Hello,

We build small walking robots and pan-tilt heads, and need a joint that we can chain into arms and legs: a brushless, digital, dual-shaft servo, supplied with a bracket on its fixed side and another on its moving side. We expect to take 3,000 a year.

The body must be the standard 40 x 20 mm servo size, and nothing may be wider than its 20 mm. With brackets, the joint may be up to 72 mm long between the faces that our links screw to, and 66 mm across, measured along the output axis over all screw heads. It may weigh 140 g at most.

At 7.4 V we need 7.4 N m (75 kg cm) at stall, 1.8 N m that it can hold, and 500 degrees a second without load. It must swing through 270 degrees without touching itself, and know its angle as soon as it is switched on. The robots work outdoors in dust, mud and shallow water, so it must meet IP67.

Our links fit M2.5 screws. The fixed side needs eight holes on a 14 mm circle, and the moving side eight holes on a 10 mm grid, two rows of four. Each pattern surrounds a 6 mm centre hole. With the bracket off, the output must take common servo arms: 25 teeth, 5.8 mm across, with an M3 centre screw.

Our controllers supply 4.8 to 8.4 V and send pulses of 500 to 2,500 microseconds at 50 to 330 Hz. The lead should be 350 mm long and end in the usual three-pin plug of 2.54 mm pitch.

The parts will be made by a precision machining and gear-cutting shop. Its grinder cannot enter bores as small as 2.5 mm, and the sheet it stocks nearest to 2 mm is 1.9 mm.

Regards

# The design

## What 7.4 N m means in a 20 mm body

The links screw on about 27 mm from the axis, so stall puts 7.4 / 0.0274 = 270 N there. Inside, the output wheel can have a radius of only about 8 mm. Its teeth then carry 7.4 / 0.0076 (base radius) = 970 N. That force sizes the gears, pin and bearings.

The speed sets the ratio: 500 deg/s is 83 rpm, and a 17 mm brushless motor runs at 30,500 rpm. I need about 364:1.

## Fitting motor and train into 40 mm

The output axis lies 10 mm from one end, leaving 30 mm for everything else.

| Choice | Taken | Alternative | Why it loses |
|---|---|---|---|
| Meshes | Four | Three, keeping the two slow ones | The first would need 29:1: 7 to 204 teeth at module 0.3, a 61 mm wheel |
| Gear axes | First and third gears share a pin | One axis per gear, in a row | Centres add up to 38 mm, and the motor needs 8.5 more |
| Motor | Beside the output | Under the output | It would fill z = 1.5 to 21.5, where the idler's thread and the angle sensor must go |
| Angle sensing | Magnet and chip | Potentiometer | It needs a coupling, whose play adds to the error, and a wiper that wears |

(z is height from the case's rear face.)

An 18 mm motor would need a bore of about 9.05 mm radius, which breaks into the case seal's groove at 8.85. So I take 17 mm.

## The train

| Mesh | Teeth | Module | Centres | Face |
|---|---|---|---|---|
| 1 | 7:50 | 0.3 | 8.5 | 1.0 |
| 2 | 12:49 | 0.3 | 9.1 | 1.4 |
| 3 | 8:37 | 0.4 | 9.1 | 3.6 |
| 4 | 10:27 | 0.6 | 11.25 | 4.9 |

This gives 364:1. The third wheel, 15.37 mm across, passes the 6.8 mm output shaft with 0.17 mm to spare.

The third pinion's root circle is 2.64 mm. A 2.53 mm bore would leave 0.05 mm of wall, so this pinion turns on its own 1.98 mm journals. Its wheel has a hat-shaped hub that reaches over a post, and the post bridges the motor pinion.

The central pin is a 2.5 mm hardened roller. At stall the two slow meshes push it the same way with 970 + 390 N, so its bushes are steel. The second gear's bushes are bronze.

**Torque.** I estimate that the greased train passes 0.76.

- Stall: 27 mN m x 364 x 0.76 = 7.5 N m. The motor peaks at 33 mN m.
- Lasting: 6.5 mN m x 364 x 0.76 = 1.8 N m. The motor is rated at 8 mN m.
- Output bearings, open 686: about 0.5 kN each at stall from the teeth alone, against a static rating of 440 N. That is a safety of 0.9, and less in poses where the link's load adds to it.
- Shaft neck, 5.2 mm round a 3 mm thread: 7,400 x 2.6 / 63.8 = 300 MPa in shear.

## Swinging 270 degrees past its own case

The moving bracket is 20 mm wide. At 135 degrees its inner corner clears the case side only if the web stands more than 24.1 mm from the axis. I set 25.5 mm inside and shift the middle of travel by 1.2 degrees. The web then stops 1.5 mm from the case on the lead's side, which the 1.3 mm lead passes, and 0.4 mm on the other.

The driven horn passes the torque to the bracket through four M2.5 screws: 7.4 / (4 x 0.007) = 264 N each. The idler horn runs on a sealed stainless bearing, since it lies outside the seals.

Each bracket is bent 0.2 mm wider than what it straddles, so that it slides on; its screws draw it shut.

## Keeping water out

- Case joints: 0.6 mm cord in grooves 0.45 mm deep, a quarter of squeeze.
- Output: a 6 x 1 O-ring in a gap of (7.7 - 5.98) / 2 = 0.86 mm, squeezed by 14%.
- Lead: a rubber grommet trapped in a notch.
- Screw holes that open to the outside lie beyond the rings or are blind.

## Board, heat and wires

The board lies on a ledge beside the motor. The sensor on top faces a magnet on the output shaft, 1.5 mm away. Six MOSFETs underneath press 0.25 mm into a thermal pad on the rear cover.

Three phase wires and five Hall wires have enough slack to be soldered beside the case; the slack lies in a well of the rear cover. The board limits the winding's current and falls back after 0.6 s of blocking.

## Pieces and processes

At 3,000 a year I use machined parts throughout, except for brackets, grommet and board.

| Piece | Material | Process | What it asks of the shape |
|---|---|---|---|
| Middle case, gear cover, rear cover | 6061-T6, anodised | Milled | Rounded pocket corners; a necked cutter under the post |
| Short and long bracket | 5052-H32, 1.9 mm | Cut and bent | Inside radius 1.9 mm; wider holes on the idler's side |
| Drive horn, idler horn | 6061-T6, anodised | Turned, tapped; drive horn broached | Chip groove at the end of the socket |
| Output gear | 16MnCr5, nickel-plated | Turned, hobbed, broached, hardened, ground | Neck behind the spline |
| Three wheels, three pinions, motor pinion | 16MnCr5 | Turned, hobbed, hardened, ground; wheels also broached | Pinion teeth turned down to key into wheels; small bores reamed before hardening |
| Deck bush, cover bush | 42CrMo4 | Turned | Chamfered entry |
| Two pin bushes | Phosphor bronze | Turned | Chamfered entry |
| Magnet holder | 6061-T6 | Turned | Passes through the bearing |
| Grommet | NBR | Moulded | Tapered outer end |
| Control board | FR4 | Etched, reflowed | Notched round the motor |

Bought: motor, bearings, central pin, magnet, sensor, MOSFETs, thermal pad, seals, lead and plug, spacer and screws.

## Assembly and service

1. Press bushes and bearing into the middle case; screw in the motor.
2. Slide the first gear under the post, then add pin, second gear, output gear and third gear, greasing each.
3. Fit seal and gear cover.
4. Solder the wires, seat the board, and fit seal, grommet and rear cover.
5. Tighten four long case screws, then fit short bracket, horns and long bracket.

For service both brackets and the drive horn come off first, as they overlap the case screws.

## Check against the brief

| Target | Verdict |
|---|---|
| 3,000 a year | Processes suit it; not costed |
| 40 x 20 body, nothing wider | Met at nominal size, with no margin: case, brackets and horns are all 20 mm wide, so their drawings must allow no plus. The lead's grommet stands 5 mm out of one end |
| 72 long, 66 across | Met: 64.3 and 59.6 mm |
| 140 g | Met on estimate: 121 g, or 131 g adding up the drawn parts and 5 g for the lead; to be weighed |
| 7.4 N m stall | Motor suffices; gears and output bearings are over their static limits and must change, as below; central pin and shaft neck to be tested |
| 1.8 N m held | Motor suffices; heat to be tested |
| 500 deg/s | Missed by the sum: 502 from the motor's no-load speed, before the grease's drag, which will take more than those 2. Before release the motor needs a faster winding, its speed to be set from the measured drag; the same torque then takes more current. The model doesn't have this winding yet |
| 270 degrees | Missed as drawn: the web touches the lead, which needs a guide on the case. Otherwise 0.4 mm clear at one end and 0.2 mm beside the lead at the other; to be tested on bent brackets |
| Angle at switch-on | Met: the sensor reads the output shaft absolutely over 360 degrees, and the travel is 270 |
| IP67 | To be tested |
| Link holes, output teeth | Met: eight 2.7 mm holes on a 14 mm circle, eight on a 10 mm grid, each round a 6 mm hole; 25 teeth, 5.8 mm across, M3 |
| Supply, pulses, plug | Designed for; to be tested |
| 350 mm lead | Met: 21 + 24 + 283 + 23 = 351 mm from case to plug, drawn with its slack in a coil of three turns |

**Weak spots that stay open:**

- At stall the last mesh's flanks see roughly 2,800 to 2,900 MPa at the pitch point, over the 1,500 x 1.6 = 2,400 MPa that ISO 6336 gives case-hardened teeth. Local peaks are higher, most of all in the third mesh. The output bearings are over their static rating too, and the central pin, with 580 N at its lower bush, bends at up to 580 x 4.45 / 1.53 = 1,700 MPa below the third gear. The two slow meshes need wider faces, and the output shaft bearings of a higher static rating; the model has neither yet.
- A unit with a stiff train may draw nearly 11 A for that moment, more than the plug should carry for long. The buyer must say whether his controllers and plugs bear it; he is still to be asked.
- There is no brake and no inner stop. Without power the joint drops its load. The instructions, still to be written, must warn of that: keep hands from under a raised link, and prop it before switching off. Whether the robots need a brake or a stop is to be asked of the buyer.
- Beside the motor, the seal groove has lands of only 0.3 mm inside and 0.35 mm outside. If they don't mill cleanly on the first cases, the groove must be narrower.
- The moving web pushes the loose lead along, as the guide isn't drawn yet.

design.py (build123d, millimetres) builds the pieces and their assembly, and ends with product, the parts list, where each made piece names the folder of its shop programs. Its other words: bodies: what moves as one, the first standing still; joins: how the copies of a body hold; joints: a tree, each at 0 in the pose drawn; couples: gears, screws, belts and cables; cables: drawn only; order: each copy with the way it comes from, and how far; show: about six seconds of the product at work; stands: false if it is held, hung or bolted down; mounted: what a wall, door or bench holds; part_of: the larger machine; yearly: how many are made in a year; spec: the ratings, loads, sizes and flows of such a product; drives: what moves each axis; tools: tool points with their payload; tolerances: datums, sizes and fits that matter, by piece. Part 1 of 2:

FILE: design.py
"""Brushless dual-shaft servo joint, 40 x 20 size, 75 kg cm, with a short and a long U bracket."""
import math
from collections import namedtuple

from build123d import *


# The servo's pieces share one frame: z runs along the output axis from the rear face, x toward the motor.

# Case
CASE_L, CASE_W, CASE_H = 40, 20, 40.5
CASE_R = 1
AXIS_END = 10  # output axis to the near end
CASE_X = CASE_L / 2 - AXIS_END  # middle of the case
REAR_H, MIDDLE_H = 11, 16.5
REAR_JOINT, GEAR_JOINT = REAR_H, REAR_H + MIDDLE_H
EDGE = 0.2  # broken edges
LEAD_IN = 0.3
CASE_SCREW_PITCH = (35.5, 15)
RELIEF, RELIEF_DEPTH = 4.5, 1.6  # corner reliefs for the screw heads
NECK_D, NECK_H = 15, 1.3  # boss round the output shaft
MOUTH_SIDE, MOUTH_SLANT, MOUTH_R = 8.85, 8.7, 3.3  # the eight-sided line inside the seals: to its sides, to its slanted sides, its corners
LIP_H, LIP_IN, LIP_PLAY, LIP_SEAT_DEPTH = 1, -0.85, 0.03, 1.2  # locating lips of the middle case
GEAR_LIP_END, GEAR_LIP_R, REAR_LIP_END = 5.5, 1.25, 13.5  # the lips stop short of the output wheel and of the motor
BAY_R = MOUTH_R + LIP_IN
SEAL_CORD, GROOVE_W, GROOVE_DEPTH = 0.6, 0.8, 0.45  # a quarter of squeeze in a closed groove

# Screws: JIS B 1111 pan heads, thread: (pitch, head diameter, head height, clearance hole)
PAN = {1.6: (0.35, 3, 1, 1.8), 2: (0.4, 3.5, 1.3, 2.2), 2.5: (0.45, 4.5, 1.7, 2.7), 3: (0.5, 5.5, 2, 3.2)}
CASE_SCREW, CASE_SCREW_L = 2, 35
CHEEK_SCREW, CHEEK_SCREW_L = 2, 5
HORN_SCREW, HORN_SCREW_L = 2.5, 5
CENTRE_SCREW, CENTRE_SCREW_L = 3, 8
DECK_SCREW, DECK_SCREW_L = 1.6, 5  # for the motor and the board
CHEEK_THREAD, CENTRE_THREAD, BOARD_THREAD = 3.8, 7.8, 4.6  # depths
THREAD_MOUTH = 0.3  # countersink of the open tapped holes
SPACER_D, SPACER_L = 7, 2  # under the idler's centre screw

# Brackets
SHEET = 1.9  # the stock gauge nearest to 2
BEND_R = SHEET
BRACKET_W = 20
BOLT_CIRCLE = 14
WEB_BORE, CHEEK_BORE = 6, 8
WEB_HOLE, CHEEK_HOLE, ARM_HOLE = 2.7, 2.4, 2.9  # ISO 273: fine for M2.5; medium for M2 and M2.5, which takes up the scatter of the bends
DRIVE_ARM_HOLE = 2.6  # close on the screws that carry the torque
FORK_PLAY = 0.2  # each bracket is bent so much wider than what it slides over; its screws draw it shut
WEB_GRID = 10
SHORT_WEB = 35  # axis to the inside of the fixed web
LONG_WEB = 25.5  # axis to the inside of the moving web
CHEEK_X = 20  # middle of the cheeks' hole patterns
CHEEK_PITCH = (15.5, 15)
CHEEK_ANGLES = (-90, -30, 30, 90)  # screws in the gear cover
CHEEK_R = 2
POSE = 3
TRAVEL, NEUTRAL = 270, 1.2  # the travel's middle is set off from the lead's side, where the web stops 1.5 from the case

# Horns and idler
HORN_D, HORN_T = 20, 3
LONG_SPAN = 52.2  # over both horns
IDLER_FACE = -5.6  # the horns' outer faces
DRIVE_FACE = IDLER_FACE + LONG_SPAN
HORN_LEAD_IN = 0.4  # on the outer rim, for the bracket
DRIVE_HUB_D, DRIVE_HUB_H = 9.5, 1.6
IDLER_HUB_D, IDLER_HUB_H, IDLER_LIP, IDLER_HOLE = 11.4, 0.5, 0.5, 8
BOSS_D, BOSS_H = 14, 1.5
COLLAR_D, COLLAR_H = 13.4, 0.5
COLLAR_BORE = IDLER_HUB_D + 0.5
RECESS_DEPTH = 0.5  # in the rear cover, behind the cheek's bore

# Bearings: open 686 (ISO 618/6; only the shielded one is 5 wide) on the output shaft, MR106 in the idler horn
BEARING_BORE, BEARING_D, BEARING_W, INNER_RING_D = 6, 13, 3.5, 7.5
IDLER_D, IDLER_W, IDLER_RING_D = 10, 3, 7.2
RING_GAP = 0.1
SHOULDER_D, SHOULDER_BORE, IDLER_SHOULDER_D = 6.8, 11, 7  # abutments
JOURNAL_D = BEARING_BORE - 0.02  # nickel or anodising adds 0.01
BEARING_PRESS = 0.01  # interference; a shoulder backs each seat
BEARING_SEAT, IDLER_SEAT = BEARING_D - BEARING_PRESS, IDLER_D - BEARING_PRESS
STUB_SHOULDER = -IDLER_FACE - IDLER_LIP - IDLER_W  # rear face to the idler bearing
STUB_END = STUB_SHOULDER + IDLER_W - 0.3  # short of the inner ring, which the spacer clamps
COLLAR_FLOOR = STUB_SHOULDER - 0.3

# Gear train, 364 : 1
PIN_1_X, PIN_SPACING, MOTOR_SPACING = 11.25, 9.1, 8.5
PIN_2_X, MOTOR_X = PIN_1_X + PIN_SPACING, PIN_1_X + MOTOR_SPACING
Mesh = namedtuple("Mesh", "module pinion wheel centres shift addendum")  # shift and addendum are the pinion's; the wheel takes the shift that the centres ask
MESH_1 = Mesh(0.3, 7, 50, MOTOR_SPACING, 0.6, 0.75)
MESH_2 = Mesh(0.3, 12, 49, PIN_SPACING, 0.75, 0.8)
MESH_3 = Mesh(0.4, 8, 37, PIN_SPACING, 0.55, 0.8)
MESH_4 = Mesh(0.6, 10, 27, PIN_1_X, 0.55, 0.8)
WHEEL_1_FACE, WHEEL_2_FACE, WHEEL_3_FACE, OUTPUT_FACE = 1, 1.4, 3.6, 4.9
PRESSURE_ANGLE = 20
WHEEL_ADDENDUM, DEDENDUM, HOB_TIP_R = 1, 1.25, 0.38  # modules
BACKLASH = 0.02  # off each gear's teeth
STUB_2_D, STUB_3_D, STUB_4_D = 4, 3.6, 6.6  # turned-down teeth that key each pinion in its wheel
STUB_PRESS = 0.015  # on the tips alone; it closes a pinion's bore by less than 0.01
GEAR_LEAD_IN = 0.15

# The first and third gears run on the central pin, in steel bushes; the second turns on its own journals, in bronze
PIN_D, PIN_L = 2.5, 17.8  # needle roller DIN 5402
GEAR_BORE = PIN_D + 0.03  # too small for the grinder, so reamed before hardening and not honed after it
CENTRAL_BUSH_D, CENTRAL_BUSH_BORE, DECK_BUSH_L, COVER_BUSH_L = 4, PIN_D + 0.02, 2.6, 3.2
BUSH_D, BUSH_BORE, BUSH_L = 3.5, 2.03, 2.8
BUSH_PRESS, BUSH_PROUD = 0.03, 0.2  # a bronze bore closes by 0.02 in its seat, a steel one by 0.01
PIVOT_D, PIVOT_L = BUSH_BORE - 0.05, BUSH_L - 0.1

# Levels in the gear chamber
DECK, CEILING = 24.3, 36.8
END_PLAY = 0.05
GEAR_GAP = 0.35  # between gears that pass over one another; 0.2 are left when all the end play is used
GEAR_1_Z = DECK + BUSH_PROUD + END_PLAY
WHEEL_2_Z = GEAR_1_Z + WHEEL_1_FACE + GEAR_GAP
GEAR_3_Z = WHEEL_2_Z + WHEEL_2_FACE + GEAR_GAP
GEAR_TOP = CEILING - BUSH_PROUD - END_PLAY
HAT_TOP = GEAR_TOP - WHEEL_3_FACE - GEAR_GAP
OUTPUT_Z = HAT_TOP - OUTPUT_FACE
HAT_D, HAT_BORE, HAT_ROOF = 8, 6.6, 1.8
PINION_3_Z = HAT_TOP - HAT_ROOF
HAT_HOLLOW = PINION_3_Z - WHEEL_2_Z
POST_D, POST_TOP = 6, PINION_3_Z - END_PLAY - BUSH_PROUD  # carries the second gear above the motor pinion
THRUST_STEP = BUSH_PROUD  # the third wheel passes under the second gear's upper bush, so this lies flush, and the pinion reaches up to it
PINION_2_L, PINION_3_L, PINION_4_L = GEAR_3_Z - END_PLAY - GEAR_1_Z, GEAR_TOP + THRUST_STEP - PINION_3_Z, GEAR_TOP - GEAR_3_Z
WHEEL_1_ROOM, WHEEL_3_ROOM, OUTPUT_ROOM = 7.8, 7.9, MOUTH_SLANT  # radii
UNDERCUT_H = 1.6
HAT_ROOM_TOP = HAT_TOP + 2

# Output shaft: 25-tooth servo spline, 5.8 across, with an M3 centre thread
SPLINE_D, SPLINE_ROOT_D, SPLINE_TEETH = 5.8, 5.25, 25
SPLINE_CREST, SPLINE_TROUGH = 0.2, 0.16  # lands of the vee teeth
SPLINE_TOP, SPLINE_L = CASE_H + 5.1, 3.5
SOCKET_BORE, SOCKET_PLAY = 5.3, 0.06  # pilot hole; the horn's socket is so much larger across than the spline, which the two coats close to a push fit
CHIP_GROOVE_W, CHIP_GROOVE_D, SPLINE_NECK_D = 0.5, 6.2, 5.2  # the broaches run out into a groove in the horn and a neck on the shaft
SEAL_TOP = SPLINE_TOP - SPLINE_L - CHIP_GROOVE_W
HORN_WEB = DRIVE_FACE - SPLINE_TOP  # under the centre screw
SHAFT_SEAL_CORD, SHAFT_SEAL_D, SHAFT_SEAL_W, SHAFT_HOLE = 1, 7.7, 1.15, 6.2  # the ring is squeezed by 0.14, and goes in greased
SEAL_LEAD_IN, SEAL_LEAD_ANGLE, SEAL_EDGE_R = 0.45, 20, 0.1  # lead-ins of its seat and of the shaft, ISO 3601-2; both end short of the ring's crown
SEAL_FLARE = SEAL_LEAD_IN * math.tan(math.radians(SEAL_LEAD_ANGLE))
RING_RELIEF = 0.1  # the cover touches the bearing's outer ring only
SEAL_MOUTH = CEILING + BEARING_W + RING_RELIEF
SHAFT_FOOT = DECK - BEARING_W
ROOT_R = 0.4  # between shaft and wheel

# Angle sensor: a magnet on the output shaft's inner end faces a chip on the board
SENSOR, SENSOR_H, AIR_GAP = 3, 0.75, 1.5  # the gap keeps the field within the chip's range
SENSOR_MAGNET_D, SENSOR_MAGNET_L = 4, 2
HOLDER_D, SPIGOT_HOLE, SPIGOT_L = 5.5, 3, 2.5  # the holder keeps the magnet off the steel, and passes through the bearing
GLUE_GAP = 0.05

# Motor
MOTOR_D, MOTOR_L, MOTOR_FACE = 17, 20, 21.5
MOTOR_CAP_D, MOTOR_CAP_L = 15, 3
MOTOR_PILOT_D, MOTOR_PILOT_H = 5, 1
MOTOR_SHAFT_D, MOTOR_SEAT_D = 1.5, 1
KNURL_PRESS, KNURL_L = 0.08, 1  # it beds into the pinion's soft end
PINION_BORE_BAND = 0.04  # the motor pinion's drilled bore may be so much over size
MOTOR_SCREW_PITCH, MOTOR_THREAD_DEPTH = 11, 3
MOTOR_BORE, CAN_ROOM = MOTOR_D + 0.1, MOTOR_D + 0.2  # in the middle case, in the rear cover
MAGNET_D, MAGNET_L = 7.5, 12
MOTOR_PINION_Z, MOTOR_PINION_L = MOTOR_FACE + 2, 2.2
PINION_ROOM_D, PINION_ROOM_TOP = 3.3, MOTOR_PINION_Z + MOTOR_PINION_L + 0.4
PILOT_ROOM_TOP = MOTOR_FACE + MOTOR_PILOT_H + 0.2

# Board and heat path
BOARD_Z, BOARD_T, BOARD_END, BOARD_PLAY, BOARD_R = 12.8, 1, 13.3, 0.15, 1
BOARD_NOTCH_R = MOTOR_D / 2 + 0.35
BOARD_SCREW_AT = (11.3, 6.2)
LEDGE, BAY_END, BAY_ROOF, BAY_NECK = 0.6, 10, SHAFT_FOOT - 1, 8
LEAD_X, LEAD_PITCH, LEAD_HOLE = -4.9, 2.2, 1.1
BRIDGE_PITCH, HIGH_FET_X, LOW_FET_X, FET, FET_H = 4.6, -1.3, 2.75, 3.3, 1.05
PHASE_X, PHASE_Y, PHASE_HOLE = 6, 0.8, 1.1
HALL_X, HALL_PITCH, HALL_HOLE = 10, 1.27, 0.6
SINK_X, SINK_L, SINK_W, SINK_R, SINK_TOP = 0.65, 7.9, 12.6, 1.5, REAR_JOINT
PAD_T = 1  # the MOSFETs sink 0.25 into it
REAR_FLOOR, CAP_FLOOR = 5.3, MOTOR_FACE - MOTOR_L - 0.2
REAR_ROOM_END = REAR_LIP_END + MOUTH_R + 0.2
WELL_X, WELL_W, WELL_R, WELL_NECK = SINK_X + SINK_L / 2 + 0.1, 13.2, 1.65, 8.4  # holds the slack of the motor's wires
PHASE_WIRE_D, HALL_WIRE_D, MOTOR_WIRE_Z = 1, 0.5, CAP_FLOOR + 1.1  # PTFE wires; the phases have 0.25 mm2
COIL_X, COIL_R, COIL_LANES = 8.2, 3 * PHASE_WIRE_D, ((4.1, 1), (2.1, 1), (-2.8, -1))  # y where each phase wire leaves the cap, and its coil's pitch
BOW_X, BOW_R, BOW_Y, BOW_PITCH = 6.8, 1.6, -0.6, 0.6

# Lead and grommet
WIRE_D, LEAD_Z = 1.3, 9.1
NOTCH_W, NOTCH_DEPTH = 5.6, 3.6
GROMMET_L, GROMMET_W, GROMMET_T, GROMMET_R = 5, 6.8, 4, 0.8
GROMMET_RIM, RIM_PLAY = 1.5, 0.1  # the rim ends under the middle case's lip
GROMMET_SQUEEZE = 0.25  # a fifth of the rubber between lead and notch
PLUG_L, PLUG_W, PLUG_T, PLUG_PITCH = 14, 7.8, 2.6, 2.54  # three-pin servo plug

CASE_SCREWS = [(CASE_X + i * CASE_SCREW_PITCH[0] / 2, j * CASE_SCREW_PITCH[1] / 2) for i in (-1, 1) for j in (-1, 1)]
REAR_CHEEK_SCREWS = [(CHEEK_X + i * CHEEK_PITCH[0] / 2, j * CHEEK_PITCH[1] / 2) for i in (-1, 1) for j in (-1, 1)]
MOTOR_SCREWS = [(MOTOR_X, j * MOTOR_SCREW_PITCH / 2) for j in (-1, 1)]
BOARD_SCREWS = [(BOARD_SCREW_AT[0], j * BOARD_SCREW_AT[1]) for j in (-1, 1)]
LEAD_HOLES = [(LEAD_X, j * LEAD_PITCH) for j in (1, 0, -1)]  # ground, supply, signal
BRIDGES = [j * BRIDGE_PITCH for j in (1, 0, -1)]
PHASE_HOLES = [(PHASE_X, y + PHASE_Y) for y in BRIDGES]
HALL_HOLES = [(HALL_X, j * HALL_PITCH) for j in (2, 1, 0, -1, -2)]
DECK_SEATS = [(PIN_1_X, DECK, CENTRAL_BUSH_D, DECK_BUSH_L - BUSH_PROUD), (PIN_2_X, POST_TOP, BUSH_D, BUSH_L - BUSH_PROUD)]  # x, mouth, diameter, depth
COVER_SEATS = [(PIN_1_X, CEILING, CENTRAL_BUSH_D, COVER_BUSH_L - BUSH_PROUD), (PIN_2_X, CEILING, BUSH_D, BUSH_L)]
MAGNET_FACE = BOARD_Z + BOARD_T + SENSOR_H + AIR_GAP
HOLDER_L = SHAFT_FOOT - MAGNET_FACE
UP = (Align.CENTER, Align.CENTER, Align.MIN)
DOWN = (Align.CENTER, Align.CENTER, Align.MAX)


def polar(radius, degrees, x=0):
    return (x + radius * math.cos(math.radians(degrees)), radius * math.sin(math.radians(degrees)))


def level(z):
    return Plane.XY.offset(z)


GEAR_CHEEK_SCREWS = [polar(BOLT_CIRCLE / 2, a, CHEEK_X) for a in CHEEK_ANGLES]
HORN_SCREWS = [polar(BOLT_CIRCLE / 2, a) for a in range(0, 360, 90)]
RING_HOLES = [polar(BOLT_CIRCLE / 2, a) for a in range(0, 360, 45)]
GRID_HOLES = [(i * WEB_GRID, j * WEB_GRID) for i in (-1.5, -0.5, 0.5, 1.5) for j in (-0.5, 0.5)]
SPARE_HOLES = [RING_HOLES[3], RING_HOLES[5]]  # in each arm, toward the web


# An outline is a list of corner arcs (x, y, radius), anticlockwise, joined by tangents.
def mouth(grow=0):
    """The eight-sided line on which lips, openings and seals lie."""
    radius = max(MOUTH_R + grow, BAY_R)
    far = MOUTH_SIDE + grow - radius
    near = (MOUTH_SLANT + grow - radius) * math.sqrt(2) - far
    end = [(near, -far), (far, -near), (far, near), (near, far)]
    return [(2 * CASE_X + x, y, radius) for x, y in end] + [(-x, -y, radius) for x, y in end]


def near_end(grow, end, radius=BAY_R):
    """The mouth's end at the output axis, closed square at x = end."""
    half = MOUTH_SIDE + grow - radius
    return [(end - radius, -half, radius), (end - radius, half, radius), *mouth(grow)[4:]]


def far_end(grow, end, radius):
    """The mouth's end at the motor, closed square at x = end."""
    half = MOUTH_SIDE + grow - radius
    return [*mouth(grow)[:4], (end + radius, half, radius), (end + radius, -half, radius)]


GEAR_LIP, LIP_SEAT = far_end(-LIP_PLAY, GEAR_LIP_END, GEAR_LIP_R), far_end(0, GEAR_LIP_END - LIP_PLAY, GEAR_LIP_R + LIP_PLAY)
HAT_ROOM = far_end(0, GEAR_LIP_END, MOUTH_R)
WHEEL_3_CHAMBER = [(PIN_2_X, 0, MOUTH_R), (PIN_1_X, 0, WHEEL_3_ROOM)]
REAR_LIP = near_end(-LIP_PLAY, REAR_LIP_END, LEAD_IN)
BOARD_ROOM, BAY = near_end(LIP_IN, MOTOR_X), near_end(LIP_IN - LEDGE, BAY_END)
BAY_PASSAGE = [(MOTOR_X, 0, BAY_NECK / 2), (0, 0, BAY_NECK / 2)]
REAR_ROOM = near_end(0, REAR_ROOM_END, MOUTH_R)
WELL = [(MOTOR_X, 0, WELL_NECK / 2), *[(WELL_X + WELL_R, j * (WELL_W / 2 - WELL_R), WELL_R) for j in (1, -1)]]
SINK = [(SINK_X + i * (SINK_L / 2 - SINK_R), j * (SINK_W / 2 - SINK_R), SINK_R) for i, j in ((1, -1), (1, 1), (-1, 1), (-1, -1))]
BOARD_OUTLINE = near_end(LIP_IN - BOARD_PLAY, BOARD_END, BOARD_R)


def tangents(outline):
    """For each corner arc: where it begins, its middle, and where it ends."""
    normals = []
    for (x, y, r), (u, v, s) in zip(outline, outline[1:] + outline[:1]):
        normals.append(math.atan2(v - y, u - x) - math.acos((r - s) / math.hypot(u - x, v - y)))
    arcs = []
    for (x, y, r), a, b in zip(outline, normals[-1:] + normals, normals):
        sweep = (b - a) % math.tau
        arcs.append([(x + r * math.cos(t), y + r * math.sin(t)) for t in (a, a + sweep / 2, a + sweep)])
    return arcs


def outline_face(outline):
    arcs = tangents(outline)
    with BuildSketch() as sketch:
        with BuildLine():
            for arc, following in zip(arcs, arcs[1:] + arcs[:1]):
                ThreePointArc(*arc)
                Line(arc[2], following[0])
        make_face()
    return sketch.face()


def case_face():
    with BuildSketch() as sketch:
        with Locations((CASE_X, 0)):
            RectangleRounded(CASE_L, CASE_W, CASE_R)
    return sketch.face()


def rim(part, z, diameter, x=0):
    """The round edge of that diameter at height z."""
    return [e for e in part.edges().filter_by(GeomType.CIRCLE) if abs(e.radius - diameter / 2) < 1e-4 and (e.arc_center - Vector(x, 0, z)).length < 1e-4]


def tap_drill_depth(thread, depth):
    """To the drill's shoulder: the tap keeps 1.5 pitches free under it."""
    return depth + 1.5 * PAN[thread][0] + 0.05


def drill_point(diameter):
    return diameter / 2 / math.tan(math.radians(59))


def tapped_hole(thread, depth, flat=False):
    """A blind hole that goes down from z = 0; a flat floor leaves more metal behind it."""
    core, drilled = thread - PAN[thread][0], tap_drill_depth(thread, depth)
    with BuildPart() as hole:
        with BuildSketch(Plane.XZ):
            Polygon((0, 0), (0, -drilled - (0 if flat else drill_point(core))), (core / 2, -drilled), (core / 2, -depth), (thread / 2, -depth), (thread / 2, 0), align=None)
        revolve(axis=Axis.Z)
    return hole.part


def involute(angle):
    return math.tan(angle) - angle


def wheel_shift(mesh):
    module, teeth, alpha = mesh.module, mesh.pinion + mesh.wheel, math.radians(PRESSURE_ANGLE)
    working = math.acos(module * teeth / 2 * math.cos(alpha) / mesh.centres)
    return round(teeth * (involute(working) - involute(alpha)) / (2 * math.tan(alpha)) - mesh.shift, 2)


def flank(module, teeth, shift, tip_r):
    """One side of a tooth, as (radius, degrees from its middle): the full fillet that the hob's round tip leaves, and the involute."""
    alpha, pitch_r, corner = math.radians(PRESSURE_ANGLE), module * teeth / 2, HOB_TIP_R * module
    below = module * (DEDENDUM - shift) - corner  # the centre of the hob's corner, from the pitch line and from the middle of the gap
    aside = module * (math.pi / 4 - DEDENDUM * math.tan(alpha)) - corner * (1 - math.sin(alpha)) / math.cos(alpha) + BACKLASH / 2
    root = []
    for lean in map(math.radians, (90, 60, 40, 28, PRESSURE_ANGLE)):
        rolled = below / math.tan(lean)
        x, y = rolled + corner * math.cos(lean), pitch_r - below - corner * math.sin(lean)
        root.append((math.hypot(x, y), 180 / teeth - math.degrees(math.atan2(x, y) - (rolled - aside) / pitch_r)))
    base_r = pitch_r * math.cos(alpha)
    half = (module * (math.pi / 2 + 2 * shift * math.tan(alpha)) - BACKLASH) / (2 * pitch_r) + involute(alpha)
    radii = [root[-1][0] + (tip_r - root[-1][0]) * (k / 5) ** 1.5 for k in range(6)]
    return root, [(r, math.degrees(half - involute(math.acos(base_r / r)))) for r in radii]


def toothed(module, teeth, shift, tip_d):
    """The section of a gear; its first tooth points along x."""
    root, side = flank(module, teeth, shift, tip_d / 2)
    pitch, tip_a = 360 / teeth, side[-1][1]
    gap = [side[0], *root[-2::-1]]
    with BuildSketch() as sketch:
        with BuildLine():
            for at in (k * pitch for k in range(teeth)):
                for way in (-1, 1):
                    Spline(*(polar(r, at + way * a) for r, a in side))
                ThreePointArc(*(polar(tip_d / 2, at + a) for a in (-tip_a, 0, tip_a)))
                Spline(*(polar(r, at + a) for r, a in gap), *(polar(r, at + pitch - a) for r, a in gap[::-1]))
        make_face()
    return sketch.face()


def pinion_d(mesh):
    return round(mesh.module * (mesh.pinion + 2 * mesh.shift + 2 * mesh.addendum), 2)


def wheel_d(mesh):
    return round(mesh.module * (mesh.wheel + 2 * wheel_shift(mesh) + 2 * WHEEL_ADDENDUM), 2)


def pinion_face(mesh):
    return toothed(mesh.module, mesh.pinion, mesh.shift, pinion_d(mesh))


def wheel_face(mesh):
    return toothed(mesh.module, mesh.wheel, wheel_shift(mesh), wheel_d(mesh))


def socket_bore(mesh):
    """The stock drill that clears the roots of that mesh's pinion."""
    return round(mesh.module * (mesh.pinion + 2 * mesh.shift - 2 * DEDENDUM + 0.5), 1)


def socket_face(mesh, stub_d):
    """The toothed hole of a wheel: true to the flanks of the pinion's stub teeth, and tight on their tips."""
    with BuildSketch() as sketch:
        add(toothed(mesh.module, mesh.pinion, mesh.shift, stub_d - STUB_PRESS))
        Circle(socket_bore(mesh) / 2)
    return sketch.face()


def spline_face(play=0):
    pitch = 360 / SPLINE_TEETH
    crest, foot = math.degrees(SPLINE_CREST / SPLINE_D), pitch / 2 - math.degrees(SPLINE_TROUGH / SPLINE_ROOT_D)
    tooth = ((SPLINE_ROOT_D, -foot), (SPLINE_D, -crest), (SPLINE_D, crest), (SPLINE_ROOT_D, foot))
    with BuildSketch() as sketch:
        Polygon(*(polar((diameter + play) / 2, k * pitch + a) for k in range(SPLINE_TEETH) for diameter, a in tooth), align=None)
    return sketch.face()


def countersink(diameter):
    """A 90 degree cone that goes down from z = 0."""
    with BuildPart() as cone:
        Cone(0, diameter / 2, diameter / 2, align=DOWN)
    return cone.part


def end_chamfer(diameter, size):
    """The ring that a chamfer takes off a toothed end on z = 0, whose metal lies below."""
    with BuildPart() as waste:
        with BuildSketch(Plane.XZ):
            Polygon((diameter / 2 - size, 0), (diameter / 2 + size, 0), (diameter / 2 + size, -2 * size), align=None)
        revolve(axis=Axis.Z)
    return waste.part


def make_gear_cover():
    with BuildPart() as cover:
        with BuildSketch(level(GEAR_JOINT)):
            add(case_face())
        extrude(amount=CASE_H - GEAR_JOINT)
        chamfer(cover.edges().group_by(Axis.Z)[-1], EDGE)
        with Locations((0, 0, CASE_H)):
            Cylinder(NECK_D / 2, NECK_H, align=UP)
        chamfer(rim(cover, CASE_H + NECK_H, NECK_D), EDGE)
        with BuildSketch(level(CASE_H)):
            with Locations((CASE_X, 0)):
                with GridLocations(CASE_L, CASE_W, 2, 2):
                    RectangleRounded(2 * RELIEF, 2 * RELIEF, RELIEF / 2)
        extrude(amount=-RELIEF_DEPTH, mode=Mode.SUBTRACT)
        for outline, top in ((LIP_SEAT, GEAR_JOINT + LIP_SEAT_DEPTH), (HAT_ROOM, HAT_ROOM_TOP), (WHEEL_3_CHAMBER, CEILING)):
            with BuildSketch(level(GEAR_JOINT)):
                add(outline_face(outline))
            extrude(amount=top - GEAR_JOINT, mode=Mode.SUBTRACT)
        with Locations((0, 0, CEILING)):
            Cylinder(OUTPUT_ROOM, CEILING - GEAR_JOINT, align=DOWN, mode=Mode.SUBTRACT)
            for diameter, beyond in ((BEARING_SEAT, 0), (SHOULDER_BORE, RING_RELIEF), (SHAFT_SEAL_D, SHAFT_SEAL_W)):
                Cylinder(diameter / 2, BEARING_W + beyond, align=UP, mode=Mode.SUBTRACT)
            Hole(SHAFT_HOLE / 2)
        chamfer(rim(cover, CEILING, BEARING_SEAT), LEAD_IN)
        with Locations((0, 0, SEAL_MOUTH)):  # lead-in for the shaft seal
            Cone(SHAFT_SEAL_D / 2 + SEAL_FLARE, SHAFT_SEAL_D / 2, SEAL_LEAD_IN, align=UP, mode=Mode.SUBTRACT)
        fillet(rim(cover, SEAL_MOUTH, SHAFT_SEAL_D + 2 * SEAL_FLARE) + rim(cover, SEAL_MOUTH + SEAL_LEAD_IN, SHAFT_SEAL_D), SEAL_EDGE_R)
        for x, z, diameter, depth in COVER_SEATS:
            with Locations((x, 0, z)):
                Cylinder(diameter / 2, depth, align=UP, mode=Mode.SUBTRACT)
            chamfer(rim(cover, z, diameter, x), LEAD_IN)
        with Locations(*CASE_SCREWS):
            Hole(PAN[CASE_SCREW][3] / 2)
        with Locations(*[(x, y, CASE_H) for x, y in GEAR_CHEEK_SCREWS]):
            add(tapped_hole(CHEEK_SCREW, CHEEK_THREAD), mode=Mode.SUBTRACT)
    return cover.part


def make_middle_case():
    with BuildPart() as case:
        with BuildSketch(level(REAR_JOINT)):
            add(case_face())
        extrude(amount=MIDDLE_H)
        for z, way, lip in ((GEAR_JOINT, 1, GEAR_LIP), (REAR_JOINT, -1, REAR_LIP)):
            with BuildSketch(level(z)):
                add(outline_face(lip))
            extrude(amount=way * LIP_H)
            with BuildSketch(level(z)):  # groove for the case seal
                add(outline_face(mouth(GROOVE_W)))
                add(outline_face(mouth()), mode=Mode.SUBTRACT)
            extrude(amount=-way * GROOVE_DEPTH, mode=Mode.SUBTRACT)
        # gear side: the deck, and the post that bridges the motor pinion
        with BuildSketch(level(DECK)):
            add(outline_face(mouth(LIP_IN)))
        extrude(amount=GEAR_JOINT + LIP_H - DECK, mode=Mode.SUBTRACT)
        with Locations((PIN_2_X, 0, DECK)):
            Cylinder(POST_D / 2, POST_TOP - DECK, align=UP)
        with Locations((PIN_1_X, 0, DECK)):
            Cylinder(WHEEL_1_ROOM, UNDERCUT_H, align=UP, mode=Mode.SUBTRACT)
        with Locations((0, 0, DECK)):
            Cylinder(BEARING_SEAT / 2, BEARING_W, align=DOWN, mode=Mode.SUBTRACT)
            Hole(SHOULDER_BORE / 2)
        chamfer(rim(case, DECK, BEARING_SEAT), LEAD_IN)
        for x, z, diameter, depth in DECK_SEATS:
            with Locations((x, 0, z)):
                Cylinder(diameter / 2, depth, align=DOWN, mode=Mode.SUBTRACT)
            chamfer(rim(case, z, diameter, x), LEAD_IN)
        # motor side: the bay with its ledge for the board, and the motor's bore
        for outline, top in ((BOARD_ROOM, BOARD_Z + BOARD_T), (BAY, BAY_ROOF), (BAY_PASSAGE, BAY_ROOF)):
            with BuildSketch(level(top)):
                add(outline_face(outline))
            extrude(amount=-top, mode=Mode.SUBTRACT)
        for diameter, top in ((MOTOR_BORE, MOTOR_FACE), (MOTOR_PILOT_D, PILOT_ROOM_TOP), (PINION_ROOM_D, PINION_ROOM_TOP)):
            with Locations((MOTOR_X, 0, 0)):
                Cylinder(diameter / 2, top, align=UP, mode=Mode.SUBTRACT)
        with Locations(*CASE_SCREWS):
            Hole(PAN[CASE_SCREW][3] / 2)
        with Locations(*MOTOR_SCREWS):
            Hole(PAN[DECK_SCREW][3] / 2)
        with Locations(*[(x, y, BOARD_Z + BOARD_T) for x, y in BOARD_SCREWS]):
            add(tapped_hole(DECK_SCREW, BOARD_THREAD), rotation=(180, 0, 0), mode=Mode.SUBTRACT)
    return case.part


def make_rear_cover():
    with BuildPart() as cover:
        with BuildSketch():
            add(case_face())
        extrude(amount=REAR_H)
        chamfer(cover.edges().group_by(Axis.Z)[0], EDGE)
        Cylinder(BOSS_D / 2, BOSS_H, align=DOWN)
        Cylinder(COLLAR_D / 2, BOSS_H + COLLAR_H, align=DOWN)
        with Locations((0, 0, -COLLAR_FLOOR)):  # clears the idler horn's hub and the bearing's outer ring
            Cylinder(COLLAR_BORE / 2, IDLER_W, align=DOWN, mode=Mode.SUBTRACT)
        Cylinder(IDLER_SHOULDER_D / 2, STUB_SHOULDER, align=DOWN)
        Cylinder(JOURNAL_D / 2, STUB_END, align=DOWN)
        chamfer(rim(cover, -BOSS_H - COLLAR_H, COLLAR_D) + rim(cover, -STUB_END, JOURNAL_D), EDGE)
        with BuildSketch(level(REAR_FLOOR)):
            add(outline_face(REAR_ROOM))
        extrude(amount=REAR_H, mode=Mode.SUBTRACT)
        with BuildSketch(level(REAR_FLOOR)):  # heat sink under the MOSFETs
            add(outline_face(SINK))
        extrude(amount=SINK_TOP - REAR_FLOOR)
        with BuildSketch(level(CAP_FLOOR)):  # the bore centres this end of the cover on the motor's can
            add(outline_face(WELL))
            with Locations((MOTOR_X, 0)):
                Circle(CAN_ROOM / 2)
        extrude(amount=REAR_H, mode=Mode.SUBTRACT)
        with Locations((-AXIS_END, 0, REAR_JOINT)):
            Box(2 * GROMMET_L, NOTCH_W, NOTCH_DEPTH, align=DOWN, mode=Mode.SUBTRACT)
        with Locations((CHEEK_X, 0)):
            Cylinder(CHEEK_BORE / 2, RECESS_DEPTH, align=UP, mode=Mode.SUBTRACT)
        with Locations(*CASE_SCREWS):
            Hole(CASE_SCREW / 2)
            add(countersink(CASE_SCREW + 2 * THREAD_MOUTH), rotation=(180, 0, 0), mode=Mode.SUBTRACT)
        with Locations(*REAR_CHEEK_SCREWS[:2]):
            add(tapped_hole(CHEEK_SCREW, CHEEK_THREAD, flat=True), rotation=(180, 0, 0), mode=Mode.SUBTRACT)
        with Locations((0, 0, -STUB_END)):
            add(tapped_hole(CENTRE_SCREW, CENTRE_THREAD), rotation=(180, 0, 0), mode=Mode.SUBTRACT)
    return cover.part


def u_section(web, tip, low, high):
    """A U in the XZ plane: its arms' inner faces at z = low and high, from x = tip to the web's inner face."""
    way = math.copysign(1, web - tip)
    with BuildSketch() as sketch:
        for grow, mode in ((SHEET, Mode.ADD), (0, Mode.SUBTRACT)):
            with Locations((tip, (low + high) / 2)):
                RectangleRounded(2 * (abs(web - tip) + grow), high - low + 2 * grow, BEND_R + grow, mode=mode)
        with Locations((tip - way * CASE_L, (low + high) / 2)):
            Rectangle(2 * CASE_L, 2 * LONG_SPAN, mode=Mode.SUBTRACT)
    return sketch.face()


def make_short_bracket():
    tip, cheek = CHEEK_X - BRACKET_W / 2, CASE_H + FORK_PLAY
    with BuildPart() as bracket:
        with BuildSketch(Plane.XZ):
            add(u_section(SHORT_WEB, tip, 0, cheek))
        extrude(amount=BRACKET_W / 2, both=True)
        fillet(bracket.edges().filter_by(Axis.Z).group_by(Axis.X)[0].sort_by(Axis.Z)[:2], CHEEK_R)
        with BuildSketch(level(cheek)):  # the cheek on the gear cover ends in a half round
            with Locations((tip, 0)):
                Rectangle(BRACKET_W, BRACKET_W)
            with Locations((CHEEK_X, 0)):
                Circle(BRACKET_W / 2, mode=Mode.SUBTRACT)
        extrude(amount=SHEET, mode=Mode.SUBTRACT)
        with Locations((CHEEK_X, 0)):
            Hole(CHEEK_BORE / 2)
        with Locations(*[(x, y, -SHEET) for x, y in REAR_CHEEK_SCREWS], *[(x, y, cheek) for x, y in GEAR_CHEEK_SCREWS]):
            Cylinder(CHEEK_HOLE / 2, SHEET, align=UP, mode=Mode.SUBTRACT)
        with BuildSketch(Plane((SHORT_WEB, 0, cheek / 2), (0, 0, 1), (1, 0, 0))):
            Circle(WEB_BORE / 2)
            with Locations(*RING_HOLES):
                Circle(WEB_HOLE / 2)
        extrude(amount=SHEET, mode=Mode.SUBTRACT)
    return bracket.part


def make_long_bracket():
    idler_arm = IDLER_FACE - FORK_PLAY
    with BuildPart() as bracket:
        with BuildSketch(Plane.XZ):
            add(u_section(-LONG_WEB, 0, idler_arm, DRIVE_FACE))
        extrude(amount=BRACKET_W / 2, both=True)
        for z, screw_hole in ((idler_arm - SHEET, ARM_HOLE), (DRIVE_FACE, DRIVE_ARM_HOLE)):
            with Locations((0, 0, z)):
                Cylinder(BRACKET_W / 2, SHEET, align=UP)
                with Locations(*HORN_SCREWS):
                    Cylinder(screw_hole / 2, SHEET, align=UP, mode=Mode.SUBTRACT)
        Hole(CHEEK_BORE / 2)
        with Locations(*SPARE_HOLES):
            Hole(ARM_HOLE / 2)
        with BuildSketch(Plane((-LONG_WEB, 0, (idler_arm + DRIVE_FACE) / 2), (0, 0, 1), (-1, 0, 0))):
            Circle(WEB_BORE / 2)
            with Locations(*GRID_HOLES):
                Circle(WEB_HOLE / 2)
        extrude(amount=SHEET, mode=Mode.SUBTRACT)
    return bracket.part


def horn_blank(hub_d, hub_h):
    """Outer face on z = 0, hub toward +z."""
    with BuildPart() as horn:
        Cylinder(HORN_D / 2, HORN_T, align=UP)
        chamfer(rim(horn, 0, HORN_D), HORN_LEAD_IN)
        chamfer(rim(horn, HORN_T, HORN_D), EDGE)
        with Locations(*HORN_SCREWS):
            Hole(HORN_SCREW / 2)
            add(countersink(HORN_SCREW + 2 * THREAD_MOUTH), rotation=(180, 0, 0), mode=Mode.SUBTRACT)
        Cylinder(hub_d / 2, HORN_T + hub_h, align=UP)
    return horn.part


def make_drive_horn():
    height = HORN_T + DRIVE_HUB_H
    with BuildPart() as horn:
        add(horn_blank(DRIVE_HUB_D, DRIVE_HUB_H))
        chamfer(rim(horn, height, DRIVE_HUB_D), EDGE)
        with Locations(*[(x, y, HORN_T) for x, y in HORN_SCREWS]):
            add(countersink(HORN_SCREW + THREAD_MOUTH), mode=Mode.SUBTRACT)
        with BuildSketch(level(HORN_WEB)):
            add(spline_face(SOCKET_PLAY))
        extrude(amount=height, mode=Mode.SUBTRACT)
        with Locations((0, 0, HORN_WEB)):
            Cylinder(CHIP_GROOVE_D / 2, CHIP_GROOVE_W, align=UP, mode=Mode.SUBTRACT)
        with Locations((0, 0, height)):
            add(countersink(SPLINE_D + 2 * GEAR_LEAD_IN), mode=Mode.SUBTRACT)
        Hole(PAN[CENTRE_SCREW][3] / 2)
    return horn.part


def make_idler_horn():
    height = HORN_T + IDLER_HUB_H
    with BuildPart() as horn:
        add(horn_blank(IDLER_HUB_D, IDLER_HUB_H))
        with Locations((0, 0, IDLER_LIP)):
            Cylinder(IDLER_SEAT / 2, height, align=UP, mode=Mode.SUBTRACT)
        chamfer(rim(horn, height, IDLER_SEAT), EDGE)
        Hole(IDLER_HOLE / 2)
    return horn.part


def make_output_gear():
    with BuildPart() as gear:
        with Locations((0, 0, SHAFT_FOOT)):
            Cylinder(JOURNAL_D / 2, SEAL_TOP - SEAL_LEAD_IN - SHAFT_FOOT, align=UP)
            Cylinder(SPLINE_NECK_D / 2, SPLINE_TOP - SHAFT_FOOT, align=UP)
        chamfer(rim(gear, SHAFT_FOOT, JOURNAL_D), LEAD_IN)
        with Locations((0, 0, SEAL_TOP)):  # lead-in for the shaft seal
            Cone(JOURNAL_D / 2, JOURNAL_D / 2 - SEAL_FLARE, SEAL_LEAD_IN, align=DOWN)
        with Locations((0, 0, DECK)):
            Cylinder(SHOULDER_D / 2, CEILING - END_PLAY - DECK, align=UP)
        with BuildSketch(level(OUTPUT_Z)):
            add(wheel_face(MESH_4))
        extrude(amount=OUTPUT_FACE)
        fillet(rim(gear, OUTPUT_Z, SHOULDER_D) + rim(gear, OUTPUT_Z + OUTPUT_FACE, SHOULDER_D), ROOT_R)
        with BuildSketch(level(SPLINE_TOP)):
            add(spline_face())
        extrude(amount=-SPLINE_L)
        with Locations((0, 0, SPLINE_TOP)):
            add(end_chamfer(SPLINE_D, EDGE), mode=Mode.SUBTRACT)  # lead-in for the horn
            add(tapped_hole(CENTRE_SCREW, CENTRE_THREAD), mode=Mode.SUBTRACT)
        with Locations((0, 0, SHAFT_FOOT)):  # takes the magnet holder
            Cylinder(SPIGOT_HOLE / 2, SPIGOT_L + EDGE, align=UP, mode=Mode.SUBTRACT)
    return gear.part


def make_magnet_holder():
    """The magnet's face lies on z = 0."""
    spigot_d = SPIGOT_HOLE - GLUE_GAP
    with BuildPart() as holder:
        Cylinder(HOLDER_D / 2, HOLDER_L, align=UP)
        Cylinder(spigot_d / 2, HOLDER_L + SPIGOT_L, align=UP)
        chamfer(rim(holder, HOLDER_L + SPIGOT_L, spigot_d), LEAD_IN)
        Cylinder(SENSOR_MAGNET_D / 2 + GLUE_GAP, SENSOR_MAGNET_L, align=UP, mode=Mode.SUBTRACT)
        chamfer(rim(holder, 0, SENSOR_MAGNET_D + 2 * GLUE_GAP), EDGE)
    return holder.part


def pinion(mesh, length, stub_d, stub_l):
    """Stands on z = 0 with the end whose teeth are turned down for the wheel."""
    with BuildPart() as gear:
        with BuildSketch():
            add(pinion_face(mesh))
        extrude(amount=length)
        with BuildSketch():
            Circle(pinion_d(mesh))
            Circle(stub_d / 2, mode=Mode.SUBTRACT)
        extrude(amount=stub_l, mode=Mode.SUBTRACT)
        add(end_chamfer(stub_d, GEAR_LEAD_IN), rotation=(180, 0, 0), mode=Mode.SUBTRACT)
    return gear.part


def bored_pinion(mesh, length, stub_d, stub_l):
    with BuildPart() as gear:
        add(pinion(mesh, length, stub_d, stub_l))
        Hole(GEAR_BORE / 2)
        chamfer(rim(gear, 0, GEAR_BORE), GEAR_LEAD_IN)
    return gear.part


def make_second_pinion():
    return bored_pinion(MESH_2, PINION_2_L, STUB_2_D, WHEEL_1_FACE)


def make_third_pinion():
    """Cut on its own shaft, as its roots leave no room for a bore."""
    with BuildPart() as gear:
        with Locations((0, 0, -PIVOT_L)):
            Cylinder(PIVOT_D / 2, PINION_3_L + 2 * PIVOT_L, align=UP)
        chamfer(gear.edges().filter_by(GeomType.CIRCLE), EDGE)
        add(pinion(MESH_3, PINION_3_L, STUB_3_D, HAT_ROOF))
        with BuildSketch(level(PINION_3_L)):  # turned down at the upper bush, so that the tips clear the ceiling
            Circle(pinion_d(MESH_3))
            Circle(STUB_3_D / 2, mode=Mode.SUBTRACT)
        extrude(amount=-THRUST_STEP, mode=Mode.SUBTRACT)
    return gear.part


def make_fourth_pinion():
    return bored_pinion(MESH_4, PINION_4_L, STUB_4_D, WHEEL_3_FACE)


def make_motor_pinion():
    with BuildPart() as gear:
        with BuildSketch():
            add(pinion_face(MESH_1))
        extrude(amount=MOTOR_PINION_L)
        Hole(MOTOR_SEAT_D / 2)
        chamfer(rim(gear, 0, MOTOR_SEAT_D), GEAR_LEAD_IN)
    return gear.part


def flat_wheel(mesh, face, next_mesh, stub_d):
    """Its pinion enters from +z."""
    with BuildPart() as wheel:
        with BuildSketch():
            add(wheel_face(mesh))
            add(socket_face(next_mesh, stub_d), mode=Mode.SUBTRACT)
        extrude(amount=face)
        with Locations((0, 0, face)):
            add(countersink(stub_d + 2 * GEAR_LEAD_IN), mode=Mode.SUBTRACT)
    return wheel.part


def make_first_wheel():
    return flat_wheel(MESH_1, WHEEL_1_FACE, MESH_2, STUB_2_D)


def make_third_wheel():
    return flat_wheel(MESH_3, WHEEL_3_FACE, MESH_4, STUB_4_D)


def make_second_wheel():
    """Its raised hub reaches over the post."""
    with BuildPart() as wheel:
        with BuildSketch():
            add(wheel_face(MESH_2))
        extrude(amount=WHEEL_2_FACE)
        Cylinder(HAT_D / 2, HAT_HOLLOW + HAT_ROOF, align=UP)
        Cylinder(HAT_BORE / 2, HAT_HOLLOW, align=UP, mode=Mode.SUBTRACT)
        with BuildSketch(level(HAT_HOLLOW)):
            add(socket_face(MESH_3, STUB_3_D))
        extrude(amount=HAT_ROOF, mode=Mode.SUBTRACT)
        with Locations((0, 0, HAT_HOLLOW + HAT_ROOF)):
            add(countersink(STUB_3_D + 2 * GEAR_LEAD_IN), mode=Mode.SUBTRACT)
    return wheel.part


def bush(seat_d, bore, length):
    """The end on z = 0 goes in first; the other is the gear's thrust face."""
    with BuildPart() as sleeve:
        Cylinder((seat_d + BUSH_PRESS) / 2, length, align=UP)
        Hole(bore / 2)
        chamfer(rim(sleeve, 0, seat_d + BUSH_PRESS) + rim(sleeve, length, bore), EDGE)
    return sleeve.part


def make_pin_bush():
    return bush(BUSH_D, BUSH_BORE, BUSH_L)


def make_deck_bush():
    return bush(CENTRAL_BUSH_D, CENTRAL_BUSH_BORE, DECK_BUSH_L)


def make_cover_bush():
    return bush(CENTRAL_BUSH_D, CENTRAL_BUSH_BORE, COVER_BUSH_L)


def lead_face():
    """The section of the flat lead: three bonded cores."""
    with BuildSketch() as sketch:
        Rectangle(2 * WIRE_D, WIRE_D / 2)
        with GridLocations(WIRE_D, 0, 3, 1):
            Circle(WIRE_D / 2)
    return sketch.face()


def make_grommet():
    notch_floor = REAR_JOINT - NOTCH_DEPTH
    outside = Plane((-AXIS_END, 0, LEAD_Z), (0, 1, 0), (-1, 0, 0))
    with BuildPart() as grommet:
        with BuildSketch(level(notch_floor - GROMMET_RIM)):  # rim behind the wall, below and on both sides of the notch, which takes a pull on the lead
            with Locations((-MOUTH_SIDE, 0)):
                Rectangle(2 * GROMMET_RIM, NOTCH_W + 2 * GROMMET_RIM)
            add(outline_face(mouth()), mode=Mode.INTERSECT)
        extrude(amount=GROMMET_RIM + NOTCH_DEPTH - LIP_H - RIM_PLAY)
        with Locations((-MOUTH_SIDE, 0, LEAD_Z)):  # the cores rise out of it to the board
            Box(3 * GROMMET_RIM, 3 * WIRE_D, NOTCH_DEPTH, align=UP, mode=Mode.SUBTRACT)
        with BuildSketch(level(notch_floor - GROMMET_SQUEEZE)):  # waist; the case seal crosses it and presses into it
            with Locations((-AXIS_END, 0)):
                Rectangle(GROMMET_L, NOTCH_W + 2 * GROMMET_SQUEEZE, align=(Align.MIN, Align.CENTER))
            add(outline_face(mouth()), mode=Mode.SUBTRACT)
        extrude(amount=NOTCH_DEPTH + 2 * GROMMET_SQUEEZE)
        with BuildSketch(outside):  # strain relief
            RectangleRounded(GROMMET_W, GROMMET_T, GROMMET_R)
        extrude(amount=GROMMET_L, taper=3)
        with BuildSketch(outside):
            add(lead_face())
        extrude(amount=GROMMET_L, both=True, mode=Mode.SUBTRACT)
    return grommet.part


def board_face():
    with BuildSketch() as sketch:
        add(outline_face(BOARD_OUTLINE))
        with Locations((MOTOR_X, 0)):
            Circle(BOARD_NOTCH_R, mode=Mode.SUBTRACT)
    return sketch.face()


def make_control_board():
    with BuildPart() as board:
        with BuildSketch():
            add(board_face())
            for places, diameter in ((LEAD_HOLES, LEAD_HOLE), (PHASE_HOLES, PHASE_HOLE), (HALL_HOLES, HALL_HOLE), (BOARD_SCREWS, PAN[DECK_SCREW][3])):
                with Locations(*places):
                    Circle(diameter / 2, mode=Mode.SUBTRACT)
        extrude(amount=BOARD_T)
    return board.part

# Bought parts
def make_motor_stator():
    """Mounting face on z = 0; the Hall sensors lie in the rear cap."""
    with BuildPart() as stator:
        Cylinder(MOTOR_D / 2, MOTOR_L - MOTOR_CAP_L, align=DOWN)
        chamfer(rim(stator, 0, MOTOR_D), LEAD_IN)
        Cylinder(MOTOR_CAP_D / 2, MOTOR_L, align=DOWN)
        Cylinder(MOTOR_PILOT_D / 2 - 0.01, MOTOR_PILOT_H, align=UP)
        with Locations((0, 0, MOTOR_PILOT_H)):
            Hole(MOTOR_SHAFT_D / 2 + 0.02, MOTOR_L)
        with Locations((0, 0, (MOTOR_CAP_L - MOTOR_L) / 2 - 1)):
            Cylinder(MAGNET_D / 2 + 0.25, MAGNET_L + 0.2, mode=Mode.SUBTRACT)
        with GridLocations(0, MOTOR_SCREW_PITCH, 1, 2):
            Hole(DECK_SCREW / 2, MOTOR_THREAD_DEPTH)
    return stator.part


def make_motor_rotor():
    shoulder = MOTOR_PINION_Z - MOTOR_FACE
    with BuildPart() as rotor:
        with Locations((0, 0, shoulder)):
            Cylinder(MOTOR_SHAFT_D / 2, shoulder + MOTOR_L - 1.5, align=DOWN)
            Cylinder((MOTOR_SEAT_D + KNURL_PRESS) / 2, KNURL_L, align=UP)  # knurled
            Cylinder(MOTOR_SEAT_D / 2, MOTOR_PINION_L, align=UP)
        chamfer(rotor.edges().sort_by(Axis.Z)[-1], 0.1)
        with Locations((0, 0, (MOTOR_CAP_L - MOTOR_L) / 2 - 1)):
            Cylinder(MAGNET_D / 2, MAGNET_L)
    return rotor.part


def make_magnet():
    with BuildPart() as magnet:
        Cylinder(SENSOR_MAGNET_D / 2, SENSOR_MAGNET_L, align=UP)
    return magnet.part


def make_angle_sensor():
    with BuildPart() as chip:
        Box(SENSOR, SENSOR, SENSOR_H, align=UP)
    return chip.part


def ring(bore, outside, width):
    with BuildPart() as part:
        Cylinder(outside / 2, width, align=UP)
        Hole(bore / 2)
    return part.part


def outer_ring(inner_ring_d, outside, width):
    with BuildPart() as part:
        add(ring(inner_ring_d + 2 * RING_GAP, outside, width))
        chamfer(rim(part, 0, outside) + rim(part, width, outside), 0.1)
    return part.part


def make_bearing_inner_ring():
    return ring(BEARING_BORE, INNER_RING_D, BEARING_W)


def make_bearing_outer_ring():
    return outer_ring(INNER_RING_D, BEARING_D, BEARING_W)


def make_idler_inner_ring():
    return ring(BEARING_BORE, IDLER_RING_D, IDLER_W)


def make_idler_outer_ring():
    return outer_ring(IDLER_RING_D, IDLER_D, IDLER_W)


def make_spacer():
    return ring(PAN[CENTRE_SCREW][3], SPACER_D, SPACER_L)


def make_central_pin():
    with BuildPart() as pin:
        Cylinder(PIN_D / 2, PIN_L, align=UP)
        chamfer(pin.edges().filter_by(GeomType.CIRCLE), EDGE)
    return pin.part


def make_case_seal():
    """A round ring, as it lies in its groove."""
    path = outline_face(mouth(GROOVE_W / 2)).outer_wire()
    with BuildPart() as seal:
        with BuildSketch(Plane(path @ 0, z_dir=path % 0)):
            Circle(SEAL_CORD / 2)
        sweep(path=path)
    return seal.part


def make_shaft_seal():
    with BuildPart() as seal:
        Torus((JOURNAL_D + SHAFT_SEAL_D) / 4, SHAFT_SEAL_CORD / 2)
    return seal.part


def make_mosfet():
    with BuildPart() as chip:
        Box(FET, FET, FET_H, align=DOWN)
    return chip.part


def make_thermal_pad():
    with BuildPart() as pad:
        Box(SINK_L, SINK_W, PAD_T, align=UP)
    return pad.part


def make_plug():
    """The lead enters at y = 0; two bevels key it."""
    with BuildPart() as plug:
        Box(PLUG_W, PLUG_L, PLUG_T, align=(Align.CENTER, Align.MIN, Align.MIN))
        chamfer(plug.edges().filter_by(Axis.Y).group_by(Axis.Z)[-1], 0.6)
        with Locations((0, 0, PLUG_T / 2)):
            with GridLocations(PLUG_PITCH, 0, 3, 1):
                Box(1.6, PLUG_L / 2, 1.6, mode=Mode.SUBTRACT)  # crimp chambers
                with Locations((0, PLUG_L, 0)):
                    Box(1, PLUG_L, 1, mode=Mode.SUBTRACT)  # sockets
                with Locations((0, PLUG_L / 2, PLUG_T / 2)):
                    Box(1.4, 2, 0.8, mode=Mode.SUBTRACT)  # latch windows
    return plug.part


def pan_screw(thread, length):
    """The face under the head lies on z = 0, and the shank points to -z."""
    pitch, head_d, head_h, _ = PAN[thread]
    with BuildPart() as screw:
        Cylinder(head_d / 2, head_h, align=UP)
        fillet(screw.edges().sort_by(Axis.Z)[-1], 0.7 * head_h)
        Cylinder(thread / 2, length, align=DOWN)
        chamfer(screw.edges().sort_by(Axis.Z)[0], pitch / 2)
        for plane in (Plane.XZ, Plane.YZ):  # cross recess
            with BuildSketch(plane):
                Polygon((-0.08 * head_d, 0.2 * head_h), (0.08 * head_d, 0.2 * head_h), (0.32 * head_d, head_h), (-0.32 * head_d, head_h), align=None)
            extrude(amount=0.07 * head_d, both=True, mode=Mode.SUBTRACT)
    return screw.part


def make_case_screw():
    return pan_screw(CASE_SCREW, CASE_SCREW_L)


def make_cheek_screw():
    return pan_screw(CHEEK_SCREW, CHEEK_SCREW_L)


def make_horn_screw():
    return pan_screw(HORN_SCREW, HORN_SCREW_L)


def make_centre_screw():
    return pan_screw(CENTRE_SCREW, CENTRE_SCREW_L)


def make_deck_screw():
    return pan_screw(DECK_SCREW, DECK_SCREW_L)


def meshed(wheel_turn, toward, mesh):
    """The angle at which a pinion, lying in that direction from its wheel, meshes with it."""
    return toward + 180 - (180 - (toward - wheel_turn) * mesh.wheel) / mesh.pinion


SERVO = Location(Plane((CASE_H / 2, 0, CASE_W / 2), (0, -1, 0), (-1, 0, 0)))
ARM = SERVO * Rot(0, 0, -POSE)
FLIP = Rot(180, 0, 0)
TURN_3 = meshed(-POSE, 0, MESH_4)
TURN_2 = meshed(TURN_3, 0, MESH_3)
TURN_1 = meshed(TURN_2, 180, MESH_2)
GEAR_3 = SERVO * Pos(PIN_1_X, 0) * Rot(0, 0, TURN_3)
GEAR_2 = SERVO * Pos(PIN_2_X, 0) * Rot(0, 0, TURN_2)
GEAR_1 = SERVO * Pos(PIN_1_X, 0) * Rot(0, 0, TURN_1)
ROTOR = SERVO * Pos(MOTOR_X, 0) * Rot(0, 0, meshed(TURN_1, 0, MESH_1))
BEARINGS = [SERVO * Pos(0, 0, z) for z in (SHAFT_FOOT, CEILING)]  # deck, gear cover
IDLER = SERVO * Pos(0, 0, IDLER_FACE + IDLER_LIP)
LOOP_Y, LOOP_R, LOOP_TURNS, LOOP_PITCH = 50, 15, 3, 4.5  # the lead's slack, coiled clear of the moving web
PLUG_AT = (CASE_H / 2 - LEAD_Z - LOOP_TURNS * LOOP_PITCH, 73, PLUG_T)  # the lead is 350 long from the case to here

if __name__ == "__main__":
    case_screw, cheek_screw, horn_screw, centre_screw, deck_screw = make_case_screw(), make_cheek_screw(), make_horn_screw(), make_centre_screw(), make_deck_screw()
    pin_bush, inner, outer, case_seal, mosfet = make_pin_bush(), make_bearing_inner_ring(), make_bearing_outer_ring(), make_case_seal(), make_mosfet()
    assembly = Compound(children=[
        SERVO * make_middle_case(),  # Middle case-1
        SERVO * make_gear_cover(),  # Gear cover-1
        SERVO * make_rear_cover(),  # Rear cover-1
        SERVO * make_short_bracket(),  # Short bracket-1
        ARM * make_long_bracket(),  # Long bracket-1
        ARM * Pos(0, 0, DRIVE_FACE) * FLIP * make_drive_horn(),  # Drive horn-1
        ARM * Pos(0, 0, IDLER_FACE) * make_idler_horn(),  # Idler horn-1
        ARM * make_output_gear(),  # Output gear-1
        GEAR_3 * Pos(0, 0, GEAR_TOP) * FLIP * make_fourth_pinion(),  # Fourth pinion-1
        GEAR_3 * Pos(0, 0, GEAR_TOP) * FLIP * make_third_wheel(),  # Third wheel-1
        GEAR_2 * Pos(0, 0, PINION_3_Z) * make_third_pinion(),  # Third pinion-1
        GEAR_2 * Pos(0, 0, WHEEL_2_Z) * make_second_wheel(),  # Second wheel-1
        GEAR_1 * Pos(0, 0, GEAR_1_Z) * make_second_pinion(),  # Second pinion-1
        GEAR_1 * Pos(0, 0, GEAR_1_Z) * make_first_wheel(),  # First wheel-1
        ROTOR * Pos(0, 0, MOTOR_PINION_Z) * make_motor_pinion(),  # Motor pinion-1
        ROTOR * Pos(0, 0, MOTOR_FACE) * make_motor_rotor(),  # Motor rotor-1
        SERVO * Pos(MOTOR_X, 0, MOTOR_FACE) * make_motor_stator(),  # Motor stator-1
        SERVO * Pos(PIN_1_X, 0, DECK + BUSH_PROUD - DECK_BUSH_L) * make_central_pin(),  # Central pin-1
        SERVO * Pos(PIN_1_X, 0, DECK + BUSH_PROUD - DECK_BUSH_L) * make_deck_bush(),  # Deck bush-1
        SERVO * Pos(PIN_1_X, 0, CEILING - BUSH_PROUD + COVER_BUSH_L) * FLIP * make_cover_bush(),  # Cover bush-1
        SERVO * Pos(PIN_2_X, 0, POST_TOP + BUSH_PROUD - BUSH_L) * pin_bush,  # Pin bush-1
        SERVO * Pos(PIN_2_X, 0, CEILING + BUSH_L) * FLIP * pin_bush,  # Pin bush-2
        *[place * inner for place in BEARINGS],  # Bearing inner ring
        *[place * outer for place in BEARINGS],  # Bearing outer ring
        IDLER * make_idler_inner_ring(),  # Idler inner ring-1
        IDLER * make_idler_outer_ring(),  # Idler outer ring-1
        SERVO * Pos(0, 0, CEILING + BEARING_W + SHAFT_SEAL_W / 2) * make_shaft_seal(),  # Shaft seal-1
        *[SERVO * Pos(0, 0, z) * case_seal for z in (GEAR_JOINT - GROOVE_DEPTH / 2, REAR_JOINT + GROOVE_DEPTH / 2)],  # Case seal
        ARM * Pos(0, 0, MAGNET_FACE) * make_magnet_holder(),  # Magnet holder-1
        ARM * Pos(0, 0, MAGNET_FACE) * make_magnet(),  # Magnet-1
        SERVO * Pos(0, 0, BOARD_Z) * make_control_board(),  # Control board-1
        SERVO * Pos(0, 0, BOARD_Z + BOARD_T) * make_angle_sensor(),  # Angle sensor-1
        *[SERVO * Pos(HIGH_FET_X, y, BOARD_Z) * mosfet for y in BRIDGES],  # High MOSFET
        *[SERVO * Pos(LOW_FET_X, y, BOARD_Z) * mosfet for y in BRIDGES],  # Low MOSFET
        SERVO * Pos(SINK_X, 0, SINK_TOP) * make_thermal_pad(),  # Thermal pad-1
        SERVO * make_grommet(),  # Grommet-1
        Pos(PLUG_AT) * Rot(0, 180, 0) * make_plug(),  # Plug-1
        *[SERVO * Pos(x, y, DECK) * deck_screw for x, y in MOTOR_SCREWS],  # Deck screw
        *[SERVO * Pos(x, y, BOARD_Z) * FLIP * deck_screw for x, y in BOARD_SCREWS],  # Deck screw
        *[SERVO * Pos(x, y, CASE_H - RELIEF_DEPTH) * case_screw for x, y in CASE_SCREWS],  # Case screw
        *[SERVO * Pos(x, y, -SHEET) * FLIP * cheek_screw for x, y in REAR_CHEEK_SCREWS],  # Cheek screw
        *[SERVO * Pos(x, y, CASE_H + FORK_PLAY + SHEET) * cheek_screw for x, y in GEAR_CHEEK_SCREWS],  # Cheek screw
